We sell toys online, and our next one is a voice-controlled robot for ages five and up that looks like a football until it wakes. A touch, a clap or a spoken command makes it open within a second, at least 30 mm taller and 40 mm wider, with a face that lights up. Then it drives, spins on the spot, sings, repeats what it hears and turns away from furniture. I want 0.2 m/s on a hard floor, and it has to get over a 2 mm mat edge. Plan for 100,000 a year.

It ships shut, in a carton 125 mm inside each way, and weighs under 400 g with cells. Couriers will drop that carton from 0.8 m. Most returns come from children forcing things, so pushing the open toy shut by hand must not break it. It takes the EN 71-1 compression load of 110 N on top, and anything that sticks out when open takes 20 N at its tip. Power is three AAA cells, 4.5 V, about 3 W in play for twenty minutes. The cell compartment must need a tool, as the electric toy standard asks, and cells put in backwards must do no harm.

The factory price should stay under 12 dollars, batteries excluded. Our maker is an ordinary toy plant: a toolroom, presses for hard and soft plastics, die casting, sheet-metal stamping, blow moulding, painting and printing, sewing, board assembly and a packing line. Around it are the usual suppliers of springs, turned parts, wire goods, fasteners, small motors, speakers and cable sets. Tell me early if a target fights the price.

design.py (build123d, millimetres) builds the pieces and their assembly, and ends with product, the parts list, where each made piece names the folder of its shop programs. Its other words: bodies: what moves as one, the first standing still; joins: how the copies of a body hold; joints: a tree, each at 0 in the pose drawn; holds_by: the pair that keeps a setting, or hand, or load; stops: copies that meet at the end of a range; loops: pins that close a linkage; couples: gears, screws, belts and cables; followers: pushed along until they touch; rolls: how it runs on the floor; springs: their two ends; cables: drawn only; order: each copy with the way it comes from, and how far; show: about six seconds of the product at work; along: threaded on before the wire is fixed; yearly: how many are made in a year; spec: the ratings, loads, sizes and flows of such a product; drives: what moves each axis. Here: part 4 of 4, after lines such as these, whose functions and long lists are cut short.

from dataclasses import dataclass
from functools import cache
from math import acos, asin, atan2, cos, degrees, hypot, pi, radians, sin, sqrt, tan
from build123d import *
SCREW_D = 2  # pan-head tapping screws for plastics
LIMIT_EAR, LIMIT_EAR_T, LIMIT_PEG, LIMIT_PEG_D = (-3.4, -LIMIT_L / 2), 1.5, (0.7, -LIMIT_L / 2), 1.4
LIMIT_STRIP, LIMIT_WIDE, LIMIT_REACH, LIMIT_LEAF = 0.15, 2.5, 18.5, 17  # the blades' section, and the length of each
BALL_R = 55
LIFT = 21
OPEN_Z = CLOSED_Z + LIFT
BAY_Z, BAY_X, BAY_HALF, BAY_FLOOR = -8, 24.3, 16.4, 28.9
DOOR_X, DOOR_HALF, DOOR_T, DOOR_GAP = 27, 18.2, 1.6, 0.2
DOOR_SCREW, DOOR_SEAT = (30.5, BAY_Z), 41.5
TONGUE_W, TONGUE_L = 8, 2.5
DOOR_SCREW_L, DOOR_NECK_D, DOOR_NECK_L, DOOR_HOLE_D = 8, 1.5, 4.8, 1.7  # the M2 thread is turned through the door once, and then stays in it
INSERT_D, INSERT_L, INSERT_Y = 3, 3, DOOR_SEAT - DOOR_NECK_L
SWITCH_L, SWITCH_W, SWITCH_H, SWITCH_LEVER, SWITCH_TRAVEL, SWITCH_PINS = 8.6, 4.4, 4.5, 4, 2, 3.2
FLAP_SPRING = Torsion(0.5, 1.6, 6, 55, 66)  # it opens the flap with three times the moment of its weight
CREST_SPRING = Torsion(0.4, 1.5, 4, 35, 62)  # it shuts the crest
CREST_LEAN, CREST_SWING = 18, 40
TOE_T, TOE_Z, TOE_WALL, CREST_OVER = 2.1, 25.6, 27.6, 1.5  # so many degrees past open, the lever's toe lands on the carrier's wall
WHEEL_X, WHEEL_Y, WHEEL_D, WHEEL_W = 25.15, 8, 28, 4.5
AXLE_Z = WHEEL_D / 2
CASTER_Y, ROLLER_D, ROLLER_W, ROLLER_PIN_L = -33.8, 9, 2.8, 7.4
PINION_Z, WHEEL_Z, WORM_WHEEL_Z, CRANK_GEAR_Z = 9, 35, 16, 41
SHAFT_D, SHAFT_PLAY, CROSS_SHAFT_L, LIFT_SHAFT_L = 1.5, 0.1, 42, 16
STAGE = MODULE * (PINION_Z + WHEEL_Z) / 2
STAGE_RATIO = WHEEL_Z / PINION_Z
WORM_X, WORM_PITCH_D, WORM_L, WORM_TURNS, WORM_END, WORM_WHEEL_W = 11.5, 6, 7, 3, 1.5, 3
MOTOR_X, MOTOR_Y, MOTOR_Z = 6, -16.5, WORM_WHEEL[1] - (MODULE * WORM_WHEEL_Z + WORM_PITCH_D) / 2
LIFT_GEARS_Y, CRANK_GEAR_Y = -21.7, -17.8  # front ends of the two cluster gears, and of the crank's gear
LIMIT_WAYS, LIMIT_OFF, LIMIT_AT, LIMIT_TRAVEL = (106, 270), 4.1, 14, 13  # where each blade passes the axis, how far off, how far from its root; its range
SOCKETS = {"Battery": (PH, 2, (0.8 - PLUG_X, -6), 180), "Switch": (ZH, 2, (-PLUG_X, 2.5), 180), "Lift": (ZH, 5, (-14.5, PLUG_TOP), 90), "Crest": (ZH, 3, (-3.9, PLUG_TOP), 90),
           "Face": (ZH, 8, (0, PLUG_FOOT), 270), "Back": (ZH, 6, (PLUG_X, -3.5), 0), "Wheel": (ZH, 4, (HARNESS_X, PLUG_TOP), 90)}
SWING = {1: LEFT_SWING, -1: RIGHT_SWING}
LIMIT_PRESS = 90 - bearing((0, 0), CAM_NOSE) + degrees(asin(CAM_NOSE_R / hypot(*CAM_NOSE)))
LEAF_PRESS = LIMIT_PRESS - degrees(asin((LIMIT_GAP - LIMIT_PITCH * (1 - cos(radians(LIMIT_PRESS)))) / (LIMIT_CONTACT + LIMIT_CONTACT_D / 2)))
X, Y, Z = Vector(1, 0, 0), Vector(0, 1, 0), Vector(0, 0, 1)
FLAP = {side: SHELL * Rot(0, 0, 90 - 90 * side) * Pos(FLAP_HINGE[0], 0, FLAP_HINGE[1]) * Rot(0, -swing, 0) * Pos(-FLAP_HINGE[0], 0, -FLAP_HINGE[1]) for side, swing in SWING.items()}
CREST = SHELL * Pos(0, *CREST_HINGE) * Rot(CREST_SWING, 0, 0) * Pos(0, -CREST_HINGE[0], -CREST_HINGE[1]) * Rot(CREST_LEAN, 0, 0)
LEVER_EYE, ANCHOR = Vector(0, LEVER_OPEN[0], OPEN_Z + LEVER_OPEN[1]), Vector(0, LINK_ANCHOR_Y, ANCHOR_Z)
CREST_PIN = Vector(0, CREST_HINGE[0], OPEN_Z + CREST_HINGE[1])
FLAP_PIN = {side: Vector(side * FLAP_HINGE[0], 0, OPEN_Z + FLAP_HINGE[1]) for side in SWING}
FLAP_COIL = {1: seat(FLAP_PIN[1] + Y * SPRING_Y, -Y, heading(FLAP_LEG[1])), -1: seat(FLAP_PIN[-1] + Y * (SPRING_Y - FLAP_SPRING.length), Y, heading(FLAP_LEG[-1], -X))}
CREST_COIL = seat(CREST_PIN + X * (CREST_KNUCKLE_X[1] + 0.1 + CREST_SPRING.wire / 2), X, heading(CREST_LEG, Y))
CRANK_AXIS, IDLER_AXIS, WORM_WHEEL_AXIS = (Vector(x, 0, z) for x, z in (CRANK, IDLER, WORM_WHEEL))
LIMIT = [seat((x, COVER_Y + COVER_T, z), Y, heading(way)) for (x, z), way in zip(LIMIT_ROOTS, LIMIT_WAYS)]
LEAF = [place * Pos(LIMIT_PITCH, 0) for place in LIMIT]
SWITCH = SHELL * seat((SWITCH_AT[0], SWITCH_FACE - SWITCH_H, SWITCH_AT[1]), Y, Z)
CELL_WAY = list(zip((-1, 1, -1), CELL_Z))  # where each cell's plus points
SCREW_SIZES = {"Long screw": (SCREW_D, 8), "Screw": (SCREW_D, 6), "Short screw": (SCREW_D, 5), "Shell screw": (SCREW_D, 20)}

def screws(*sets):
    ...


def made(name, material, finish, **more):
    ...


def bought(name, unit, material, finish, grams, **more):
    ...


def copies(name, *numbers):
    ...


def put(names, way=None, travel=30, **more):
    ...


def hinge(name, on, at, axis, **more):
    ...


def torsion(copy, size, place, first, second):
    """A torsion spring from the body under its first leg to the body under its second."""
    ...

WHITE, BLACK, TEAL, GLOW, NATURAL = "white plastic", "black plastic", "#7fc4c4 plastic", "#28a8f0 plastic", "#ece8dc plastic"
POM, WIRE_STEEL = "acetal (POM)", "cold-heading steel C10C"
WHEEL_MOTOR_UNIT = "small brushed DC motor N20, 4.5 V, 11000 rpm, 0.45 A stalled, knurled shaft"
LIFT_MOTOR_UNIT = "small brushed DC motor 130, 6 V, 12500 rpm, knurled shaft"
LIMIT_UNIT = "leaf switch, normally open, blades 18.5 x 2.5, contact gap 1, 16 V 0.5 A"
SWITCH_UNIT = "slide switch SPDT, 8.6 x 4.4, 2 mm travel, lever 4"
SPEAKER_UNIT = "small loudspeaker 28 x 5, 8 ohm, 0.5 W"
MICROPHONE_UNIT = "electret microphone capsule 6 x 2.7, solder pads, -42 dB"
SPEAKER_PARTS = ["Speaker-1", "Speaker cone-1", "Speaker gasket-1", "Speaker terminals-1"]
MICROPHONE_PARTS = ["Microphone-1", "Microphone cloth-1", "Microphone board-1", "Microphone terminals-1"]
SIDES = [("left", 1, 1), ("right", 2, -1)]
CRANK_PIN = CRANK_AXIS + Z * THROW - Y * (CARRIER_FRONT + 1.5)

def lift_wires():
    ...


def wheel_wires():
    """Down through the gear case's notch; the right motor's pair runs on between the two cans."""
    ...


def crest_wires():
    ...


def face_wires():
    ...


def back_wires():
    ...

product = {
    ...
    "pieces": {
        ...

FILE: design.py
        **made("Motor pinion", "PA6", NATURAL), **made("Cluster gear", POM, NATURAL), **made("Axle gear", "PA6", NATURAL),
        **made("Worm", POM, NATURAL), **made("Worm wheel", "PA6", NATURAL), **made("Crank gear", "PA6", NATURAL),
        **made("Clutch disc", POM, NATURAL), **made("Crank", POM, NATURAL), **made("Switch cam", POM, NATURAL),
        **made("Axle", WIRE_STEEL, "nickel"), **made("Roller pin", WIRE_STEEL, "nickel"), **made("Link pin", WIRE_STEEL, "nickel"), **made("Crest pin", WIRE_STEEL, "nickel"),
        **made("Crank shaft", WIRE_STEEL, "nickel"),
        **made("Clutch spring", "spring steel", "steel"), **made("Cell spring", "spring steel", "nickel"),
        **made("Flap spring", "spring steel", "steel", flexible=True), **made("Crest spring", "spring steel", "steel", flexible=True),
        **made("End contact", "brass C260", "nickel", set=True), **made("Bridge contact", "brass C260", "nickel", set=True),
        **made("Main board", "FR4", "green"), **made("Eye board", "FR4", "green"), **made("Crest board", "FR4", "green"),
        **bought("Wheel motor", WHEEL_MOTOR_UNIT, "steel", "zinc steel", 4.9), **bought("Wheel motor shaft", WHEEL_MOTOR_UNIT, "steel", "steel", 0.05),
        **bought("Lift motor", LIFT_MOTOR_UNIT, "steel", "zinc steel", 16.6), **bought("Lift motor shaft", LIFT_MOTOR_UNIT, "steel", "steel", 0.27),
        **bought("Wheel capacitor", "ceramic capacitor 100 nF, 50 V, radial leads", "ceramic", "#d8a030 plastic", 0.08),
        **bought("Lift capacitor", "ceramic capacitor 100 nF, 50 V, axial leads", "ceramic", "#d8a030 plastic", 0.08),
        **bought("Limit switch", LIMIT_UNIT, "pbt", BLACK, 0.15), **bought("Limit switch lever", LIMIT_UNIT, "phosphor bronze", "silver-plated", 0.06),
        **bought("Limit switch leaf", LIMIT_UNIT, "phosphor bronze", "silver-plated", 0.06), **bought("Limit switch terminals", LIMIT_UNIT, "phosphor bronze", "silver-plated", 0.04),
        **{f"{name} {half}": {"bought": f"JST {series.name} {kind}, {poles} poles", "material": "nylon", "finish": NATURAL, "grams": round(poles * series.pitch * grams, 2)}
           for name, (series, poles, _, _) in SOCKETS.items() for half, kind, grams in (("socket", "side-entry socket for surface mounting", 0.05), ("plug", "plug housing with crimp contacts", 0.03))},
        **bought("Power switch", SWITCH_UNIT, "zinc steel", "zinc steel", 0.37), **bought("Power switch lever", SWITCH_UNIT, "pom", BLACK, 0.04),
        **bought("Speaker", SPEAKER_UNIT, "zinc steel", "zinc steel", 5.2), **bought("Speaker cone", SPEAKER_UNIT, "paper or polyester film", "black", 0.16, flexible=True),
        **bought("Speaker gasket", SPEAKER_UNIT, "grey board", "grey", 0.08), **bought("Speaker terminals", SPEAKER_UNIT, "epoxy board with solder pads", "green", 0.03),
        **bought("Microphone", MICROPHONE_UNIT, "aluminium", "aluminium", 0.16), **bought("Microphone cloth", MICROPHONE_UNIT, "polyester cloth", "black", 0.001),
        **bought("Microphone board", MICROPHONE_UNIT, "glass epoxy board", "green", 0.084), **bought("Microphone terminals", MICROPHONE_UNIT, "tinned copper", "tin", 0.004),
        **bought("Infrared emitter", "infrared LED 3 mm, 940 nm, 1.2 V, 20 mA, 0.024 W", "epoxy", "#8a8f94 plastic", 0.12),
        **bought("Infrared receiver", "phototransistor 3 mm, 940 nm, daylight filter", "epoxy", "#101830 plastic", 0.12),
        **bought("Touch foil", "self-adhesive copper foil pad 11 x 8", "copper", "copper", 0.05),
        **bought("Wire sleeve", "heat-shrink sleeve 2.4, cut to 3.5", "polyolefin", "black rubber", 0.01, flexible=True),
        **bought("Harness sleeve", "heat-shrink sleeve 4.8, cut to 3.5", "polyolefin", "black rubber", 0.02, flexible=True),
        **bought("Crest link", "extension spring 0.5 x 2.6, 41.3 +1/-0 inside its double loops, one of them long, close wound, 3.3 N initial tension, 0.9 N/mm", "spring steel", "steel", 0.8),
        **bought("Flap pin", "hardened dowel pin 2 m6 x 20, steel, ISO 8734", "hardened steel", "steel", 0.49),
        **bought("Door screw", "captive pan-head screw M2 x 8, cross recess, shank necked to 1.5", "steel", "zinc steel", 0.25,
                 threads=[{"male": True, "d": SCREW_D, "pitch": 0.4, "from": [0, 0, -DOOR_NECK_L], "to": [0, 0, -DOOR_SCREW_L]}]),
        **bought("Cell ribbon", "polyester ribbon 8 wide, cut to 57", "polyester cloth", "black", 0.06, flexible=True),
        "Door insert": {"bought": f"INSERT M{SCREW_D}x{INSERT_L}"},
        "Cell": {"bought": "CELL AAA"},
        "Lift shaft": {"bought": f"ISO2338 {SHAFT_D}x{LIFT_SHAFT_L}"},
        "Cross shaft": {"bought": f"ISO2338 {SHAFT_D}x{CROSS_SHAFT_L}"},
        **{name: {"bought": f"TAPPING {d}x{length}"} for name, (d, length) in SCREW_SIZES.items()},
    },
    "bodies": {
        "base": ["Bottom cap-1"],
        **{f"{side} wheel": [f"Axle-{n}", f"Axle gear-{n}", f"Wheel hub-{n}", f"Tyre-{n}"] for side, n, _ in SIDES},
        **{f"{side} second gear": [f"Cluster gear-{n + 2}"] for side, n, _ in SIDES},
        **{f"{side} first gear": [f"Cluster gear-{n}"] for side, n, _ in SIDES},
        **{f"{side} rotor": [f"Wheel motor shaft-{n}", f"Motor pinion-{n}"] for side, n, _ in SIDES},
        "caster": ["Caster roller-1"],
        "crank": ["Crank-1", "Crank shaft-1", "Crank gear-1", "Clutch disc-1", "Clutch spring-1", "Switch cam-1"],
        "lift idler": ["Cluster gear-5"], "worm wheel": ["Worm wheel-1"], "lift rotor": ["Lift motor shaft-1", "Worm-1"],
        "open switch": ["Limit switch lever-1"], "shut switch": ["Limit switch lever-2"], "open leaf": ["Limit switch leaf-1"], "shut leaf": ["Limit switch leaf-2"],
        "shell": ["Front carrier-1", "Rear carrier-1", "Front shell-1", "Rear shell-1", "Bezel-1", "Visor-1", "Left eye ring-1", "Right eye ring-1", "Eye mask-1",
                  "Microphone boot-1", *MICROPHONE_PARTS, "Eye board-1", "Main board-1", *SPEAKER_PARTS, "Speaker clamp-1", "Power switch-1", "Battery door-1",
                  *[copy for name in ("Infrared emitter", "Infrared receiver", "End contact", "Bridge contact", "Flap spring") for copy in copies(name, 1, 2)],
                  *copies("Cell", 1, 2, 3), *copies("Cell spring", 1, 2, 3), *copies("Flap pin", 1, 2, 3, 4), "Crest spring-1",
                  "Door screw-1", "Door insert-1", "Cell ribbon-1", *[f"{name} {half}-1" for name in SOCKETS for half in ("socket", "plug")],
                  *screws("carrier", "speaker", "mask", "eye board", "main board", "shells")],
        "power": ["Power switch lever-1"],
        **{f"{side} flap": [f"Flap liner-{n}", f"Flap skin-{n}", *screws(f"{side} flap")] for side, n, _ in SIDES},
        "crest": ["Crest carrier-1", "Crest cover-1", "Crest lens-1", "Crest board-1", "Touch foil-1", "Wire sleeve-1", "Crest pin-1", "Link pin-1", *screws("crest")],
        "crest link": ["Crest link-1"],
    },
    "joins": [
        *[[f"{a}-{n}", f"{b}-{n}", "press"] for a, b in (("Axle gear", "Axle"), ("Wheel hub", "Axle"), ("Tyre", "Wheel hub"), ("Motor pinion", "Wheel motor shaft")) for n in (1, 2)],
        ["Worm-1", "Lift motor shaft-1", "press"], *[[part, "Crank shaft-1", "press"] for part in ("Crank-1", "Clutch disc-1", "Switch cam-1")],
        ["Roller pin-1", "Caster fork-1", "press"], ["Link pin-1", "Crest carrier-1", "press"], ["Link pin-2", "Column back-1", "press"],
        ["Crest pin-1", "Crest carrier-1", "press"], ["Microphone-1", "Microphone boot-1", "press"], ["Microphone boot-1", "Eye mask-1", "press"],
        *[[pin, "Front carrier-1", "press"] for pin in copies("Flap pin", 1, 2, 3, 4)], *[[shaft, "Column front-1", "press"] for shaft in copies("Lift shaft", 1, 2)],
        *[[plate, "Rear shell-1", "stake"] for plate in copies("End contact", 1, 2) + copies("Bridge contact", 1, 2)],  # their tails are bent over
        ["Cell spring-1", "End contact-2", "solder"], ["Cell spring-2", "Bridge contact-1", "solder"], ["Cell spring-3", "Bridge contact-2", "solder"],
        *[[f"Infrared {kind}-{n}", shell, "glue"] for kind in ("emitter", "receiver") for n, shell in ((1, "Front shell-1"), (2, "Rear shell-1"))],
        ["Power switch-1", "Rear shell-1", "glue"], ["Touch foil-1", "Crest cover-1", "glue"], ["Crest board-1", "Crest carrier-1", "glue"], ["Crest lens-1", "Crest cover-1", "glue"],
        ["Wire sleeve-1", "Crest carrier-1", "glue"], *[[sleeve, "Column front-1", "glue"] for sleeve in copies("Harness sleeve", 1, 2)], ["Speaker gasket-1", "Rear shell-1", "glue"],
        ["Door insert-1", "Rear shell-1", "press"], ["Cell ribbon-1", "Rear shell-1", "glue"],
        ["Lift capacitor-1", "Lift motor-1", "solder"], *[[f"Wheel capacitor-{n}", f"Wheel motor-{n}", "solder"] for n in (1, 2)],
        *[[f"{name} socket-1", "Main board-1", "solder"] for name in SOCKETS], *[[f"{name} plug-1", f"{name} socket-1", "press"] for name in SOCKETS],
    ],
    "joints": [
        *[hinge(f"{side} {part}", "base", (i * WHEEL_X, WHEEL_Y, AXLE_Z + stage * STAGE), X) for side, _, i in SIDES for stage, part in enumerate(("wheel", "second gear", "first gear", "rotor"))],
        hinge("caster", "base", (0, CASTER_Y, ROLLER_D / 2), X),
        hinge("crank", "base", CRANK_AXIS + Y * CRANK_GEAR_Y, Y), hinge("lift idler", "base", IDLER_AXIS + Y * MOTOR_Y, Y),
        hinge("worm wheel", "base", WORM_WHEEL_AXIS + Y * MOTOR_Y, Y), hinge("lift rotor", "base", (WORM_X, MOTOR_Y, MOTOR_Z), X),
        *[hinge(name, "base", (place * Pos(0, 0, LIMIT_EAR_T + LIMIT_WIDE / 2)).position, -Y, range=[-press, LIMIT_TRAVEL - press])
          for name, place, press in zip(("open switch", "shut switch", "open leaf", "shut leaf"), LIMIT + LEAF, (LIMIT_PRESS, 0, LEAF_PRESS, 0))],
        {"name": "lift", "type": "slide", "on": "base", "moves": "shell", "at": (0, 0, OPEN_Z), "axis": Z, "range": [-LIFT, 0]},
        *[hinge(f"{side} flap", "shell", FLAP_PIN[i], -Y * i, range=[-SWING[i], 0]) for side, _, i in SIDES],
        hinge("crest", "shell", CREST_PIN, X, range=[-CREST_SWING, CREST_OVER]),
        hinge("crest link", "crest", LEVER_EYE, X),
        {"name": "power", "type": "slide", "on": "shell", "moves": "power", "at": SWITCH.position, "axis": Z, "range": [0, SWITCH_TRAVEL], "holds_by": ["Power switch-1", "Power switch lever-1"]},
    ],
    "loops": [{"between": ["shell", "crank"], "type": "slot", "at": CRANK_PIN, "axis": Y, "along": X},
              {"between": ["crest link", "base"], "at": ANCHOR, "axis": X}],
    "couples": [
        *[{"follows": f"{side} {follower}", "drive": f"{side} {driver}", "ratio": -STAGE_RATIO, "between": between} for side, n, _ in SIDES for follower, driver, between in (
            ("second gear", "wheel", [f"Cluster gear-{n + 2}", f"Axle gear-{n}"]), ("first gear", "second gear", copies("Cluster gear", n, n + 2)),
            ("rotor", "first gear", [f"Motor pinion-{n}", f"Cluster gear-{n}"]))],
        {"follows": "lift idler", "drive": "crank", "ratio": -CRANK_GEAR_Z / PINION_Z, "between": ["Cluster gear-5", "Crank gear-1"]},
        {"follows": "worm wheel", "drive": "lift idler", "ratio": -STAGE_RATIO, "between": ["Worm wheel-1", "Cluster gear-5"]},
        {"follows": "lift rotor", "drive": "worm wheel", "ratio": WORM_WHEEL_Z, "between": ["Worm-1", "Worm wheel-1"]},
    ],
    "stops": [*[{"joint": f"{side} flap", "at": 0, "between": [f"Flap liner-{n}", f"Flap pin-{n + 2}"]} for side, n, _ in SIDES],
              {"joint": "crest", "at": -CREST_SWING, "between": ["Crest cover-1", "Rear shell-1"]}, {"joint": "crest", "at": CREST_OVER, "between": ["Crest carrier-1", "Front carrier-1"]},
              {"joint": "lift", "at": -LIFT, "between": ["Rear carrier-1", "Column back-1"]}],

    "followers": [*[{"joint": f"{side} flap", "between": [f"Flap liner-{n}", "Column back-1"], "toward": 1} for side, n, _ in SIDES],
                  *[{"joint": f"{end} switch", "between": [f"Limit switch lever-{n}", "Switch cam-1"], "toward": -1} for n, end in ((1, "open"), (2, "shut"))],
                  *[{"joint": f"{end} leaf", "between": [f"Limit switch leaf-{n}", f"Limit switch lever-{n}"], "toward": -1} for n, end in ((1, "open"), (2, "shut"))]],
    "springs": [*[torsion(f"Flap spring-{n}", FLAP_SPRING, FLAP_COIL[i], "shell", f"{side} flap") for side, n, i in SIDES], torsion("Crest spring-1", CREST_SPRING, CREST_COIL, "crest", "shell")],
    "drives": [
        *[{"joint": f"{side} wheel", "by": [f"Wheel motor-{n}", f"Wheel motor shaft-{n}"], "rated": 0.01, "peak": 0.04, "speed": 1100} for side, n, _ in SIDES],
        {"joint": "crank", "by": ["Lift motor-1", "Lift motor shaft-1"], "rated": 0.055, "peak": 0.1, "speed": 190},  # the peak is where the clutch slips
    ],
    "rolls": {"along": [0, -1, 0], "wheels": [["left wheel", "Tyre-1"], ["right wheel", "Tyre-2"], ["caster", "Caster roller-1"]]},
    # Supply: three AAA cells, 4.5 V, 1.7 A with all motors stalled, by J1 (2 A) through a resettable fuse (holds 1.1 A, trips at 2.2) and two P-MOSFETs (4 A).
    #   They lie back to back, so that reversed cells feed nothing. The slide switch (J2) pulls their gates; it is the stop, and cuts drives and logic alike.
    # Rails: 4.5 V for the motor bridges, the speaker's amplifier, the lamps and the infrared emitters. Controller, flash and microphone have 2.5 V, 250 mA, from U2;
    #   a diode and 100 uF ahead of it carry them over a motor's start on spent cells. Each motor has 100 nF across its tags.
    # J3, lift (1 A a pin): motor (0.75 A stalled, U5; a bridge bears 1.8 A), open and shut switch (filtered inputs). The controller cuts the motor after 3 s without a switch.
    # J7, wheels: motors (0.45 A each stalled, U6 and U7), each behind a resettable fuse that holds 0.16 A. The controller ramps them up and down over 0.4 s.
    # J4, crest: plus, lamp (Q3), touch foil (controller input).   J5, face: microphone (amplifier U8), ground, plus, eye lamps (Q2), front infrared pair (Q4, input).
    # J6, back: rear infrared pair (Q4, input), loudspeaker (amplifier U4).
    "cables": lift_wires() + wheel_wires() + crest_wires() + face_wires() + back_wires(),
    "order": [
        *[{"group": f"{side} motor", "steps": [put([f"Wheel motor-{n}", f"Wheel motor shaft-{n}"]), put(f"Motor pinion-{n}", X * i, 6), put(f"Wheel capacitor-{n}", Z * i, 6)]} for side, n, i in SIDES],
        *[{"group": f"{side} tyre", "steps": [put(f"Wheel hub-{n}"), put(f"Tyre-{n}", X * i, 8)]} for side, n, i in SIDES],
        *[{"group": f"{side} axle", "steps": [put(f"Axle-{n}"), put(f"Axle gear-{n}", -X * i, 15), put(f"@{side} tyre", X * i, 10)]} for side, n, i in SIDES],
        *[{"group": name, "steps": [put(f"Cross shaft-{shaft}"), *[put(f"Cluster gear-{n + 2 * shaft - 2}", X * i, 15) for _, n, i in SIDES]]} for name, shaft in (("first gears", 1), ("second gears", 2))],
        {"group": "gear trains", "steps": [  # meshed in a nest, and laid into the case as one
            put("@second gears"), put("@left axle", -Z, 15), put("@right axle", -Z, 15), *[put(f"@{name}", Z, 20) for name in ("first gears", "right motor", "left motor")]]},
        {"group": "wheel gearbox", "steps": [
            put("Gear case-1"), put("@gear trains", Y, 25),
            put("Gear case-2", Y, 25), put(screws("gear case")[:2], Y, 20), put(screws("gear case")[2:], -Y, 20)]},
        {"group": "lift motor", "steps": [put(["Lift motor-1", "Lift motor shaft-1"]), put("Worm-1", X, 10), put("Lift capacitor-1", -X, 6)]},
        {"group": "crank", "steps": [put("Crank-1"), put("Crank shaft-1", Y, 15)]},
        {"group": "lift cover", "steps": [put("Lift cover-1"), *[put([f"Limit switch{part}-{n}" for part in ("", " lever", " leaf", " terminals")], Y, 10) for n in (1, 2)], put(screws("switches"), Y, 15)]},
        {"group": "column", "steps": [
            put("Column front-1"), put(copies("Lift shaft", 1, 2), Y), put("Cluster gear-5", Y), put("Worm wheel-1", Y), put("@lift motor", Y), put("@crank", -Y),
            put("Clutch spring-1", Y), put("Crank gear-1", Y), put("Clutch disc-1", Y), put("@lift cover", Y), put(screws("lift cover"), Y), put("Switch cam-1", Y), put("Harness sleeve-1", Y)]},
        {"group": "cap", "steps": [put("Bottom cap-1"), put("Caster fork-1", Z), put("Caster roller-1", -Z, 15), put("Roller pin-1", X, 10)]},
        {"group": "crest cover", "steps": [put("Crest cover-1"), put(["Crest lens-1", "Touch foil-1"], -CREST.z_axis.direction, 10)]},
        {"group": "crest", "steps": [
            put("Crest carrier-1"), put(["Crest board-1", "Wire sleeve-1"], CREST.z_axis.direction, 10), put("Crest link-1", -X, 10),
            put("Link pin-1", -X, 10), put("@crest cover", CREST.z_axis.direction, 15), put(screws("crest"), -CREST.z_axis.direction, 10)]},
        {"group": "microphone", "steps": [put("Microphone boot-1"), put(MICROPHONE_PARTS, Y, 6)]},
        {"group": "mask", "steps": [put("Eye mask-1"), put("@microphone", -Y, 15), put("Eye board-1", Y, 10), put(screws("eye board"), Y, 10)]},
        {"group": "main board", "steps": [put("Main board-1"), put([f"{name} socket-1" for name in SOCKETS], -Y, 10)]},
        {"group": "carrier", "steps": [  # the crest is hinged in the open, with the pin pushed in from the side
            put("Front carrier-1"), put("@main board", -Y, 10), put(screws("main board"), -Y, 10), put(copies("Flap pin", 1, 2, 3, 4), Y, 20), put(copies("Flap spring", 1, 2), Y, 20),
            put("@crest", (LEVER_EYE - ANCHOR).normalized(), 50), put("Crest spring-1", -Y, 15), put("Crest pin-1", X, 25), put("Crest plug-1", Z, 4)]},
        {"group": "face", "steps": [
            put("Front shell-1"), put("Bezel-1", Y, 60), put("Visor-1", Y, 60), put(["Left eye ring-1", "Right eye ring-1"], Y, 60),
            put(["Infrared emitter-1", "Infrared receiver-1"], Y, 60), put("@mask", Y, 60), put(screws("mask"), Y, 50)]},
        *[{"group": f"{side} flap", "steps": [put(f"Flap liner-{n}"), put(f"Flap skin-{n}", FLAP[i].x_axis.direction, 15), put(screws(f"{side} flap"), -FLAP[i].x_axis.direction, 7)]} for side, n, i in SIDES],
        *[{"group": f"contact {n}", "steps": [put(plate), put(f"Cell spring-{n}", X * i, 6)]}
          for n, (plate, (i, _)) in enumerate(zip(("End contact-2", "Bridge contact-1", "Bridge contact-2"), CELL_WAY), 1)],
        {"group": "back", "steps": [
            put("Rear shell-1"), put(["Door insert-1", "Cell ribbon-1"], Y), put("End contact-1", Y), *[put(f"@contact {n}", Y) for n in (1, 2, 3)], put(["Power switch-1", "Power switch lever-1"], -Y, 50),
            put(["Infrared emitter-2", "Infrared receiver-2"], -Y, 50), put(SPEAKER_PARTS, -Y, 40), put("Speaker clamp-1", -Y, 40), put(screws("speaker"), -Y, 40)]},
        # The wheels' lead is laid into the column's roof while the column is still open.
        put("Deck-1"), put("@wheel gearbox", -Z, 40), put(screws("case ears"), -Z), put("@column", Z, 60), put(screws("column feet")[:2], -Z), put("Harness sleeve-2", Y),
        put("Column back-1", Z, 60), put(screws("column"), Y), put(screws("column feet")[2:], -Z), put("@cap", -Z), put(screws("cap"), Z, 15),
        put("@carrier", -Y, 70), put("Link pin-2", -X, 40), put("@left flap", Y, 60), put("@right flap", Y, 60), put("Rear carrier-1", Y, 40), put(screws("carrier"), Y),
        # Every lead is plugged while the main board lies open; the front shell comes last.
        put(["Lift plug-1", "Wheel plug-1"], Z, 6), put("@back", Y, 80), put(["Battery plug-1", "Switch plug-1"], -X, 8), put("Back plug-1", X, 8), put("Face plug-1", -Z, 8),
        put("@face", path=[-Y * 4, -Y * 14 + Z * 15.5, -Y * 50]), put(screws("shells"), Y, 80),
        put(copies("Cell", 1, 2, 3), Y), put("Battery door-1", path=[X * 3 + Y * 1.8, Y * 20], turn={"at": (-DOOR_X - TONGUE_L, DOOR_SEAT + 2, OPEN_Z + BAY_Z), "axis": Z, "angle": 3.2}),
        put("Door screw-1", Y, 12, lead=0.4, at=(DOOR_SCREW[0], DOOR_SEAT, OPEN_Z + BAY_Z)),
    ],
    "show": [{"move": {"crank": 180}, "seconds": 1}, {"move": {"roll": 90}, "seconds": 1}, {"move": {"crank": 360}, "seconds": 1.2}, {"light": True, "seconds": 0.4},
             {"move": {"roll": -40}, "seconds": 1}, {"move": {"crank": 720, "roll": 0}, "seconds": 2}],
    "spec": {"grams": 265, "size": [160, 110, None], "volts": 4.5, "watts": 3, "run_hours": 0.33,
             # The crank's pin lifts 2 N of weight against the crest's link and the drag of the greased guides.
             "work": [{"drive": "crank", "by": "motor", "out": "lift", "travel": LIFT, "newtons": 3.2, "rated": 55}],
             # A child leans on the open ball (EN 71-1, compression), and bends a flap past its stop.
             "loads": [{"on": "Rear shell-1", "newtons": 110, "way": [0, 0, -1], "at": [0, 10, OPEN_Z + BALL_R - 1]}, {"joint": "right flap", "newtons": 20}]},
}
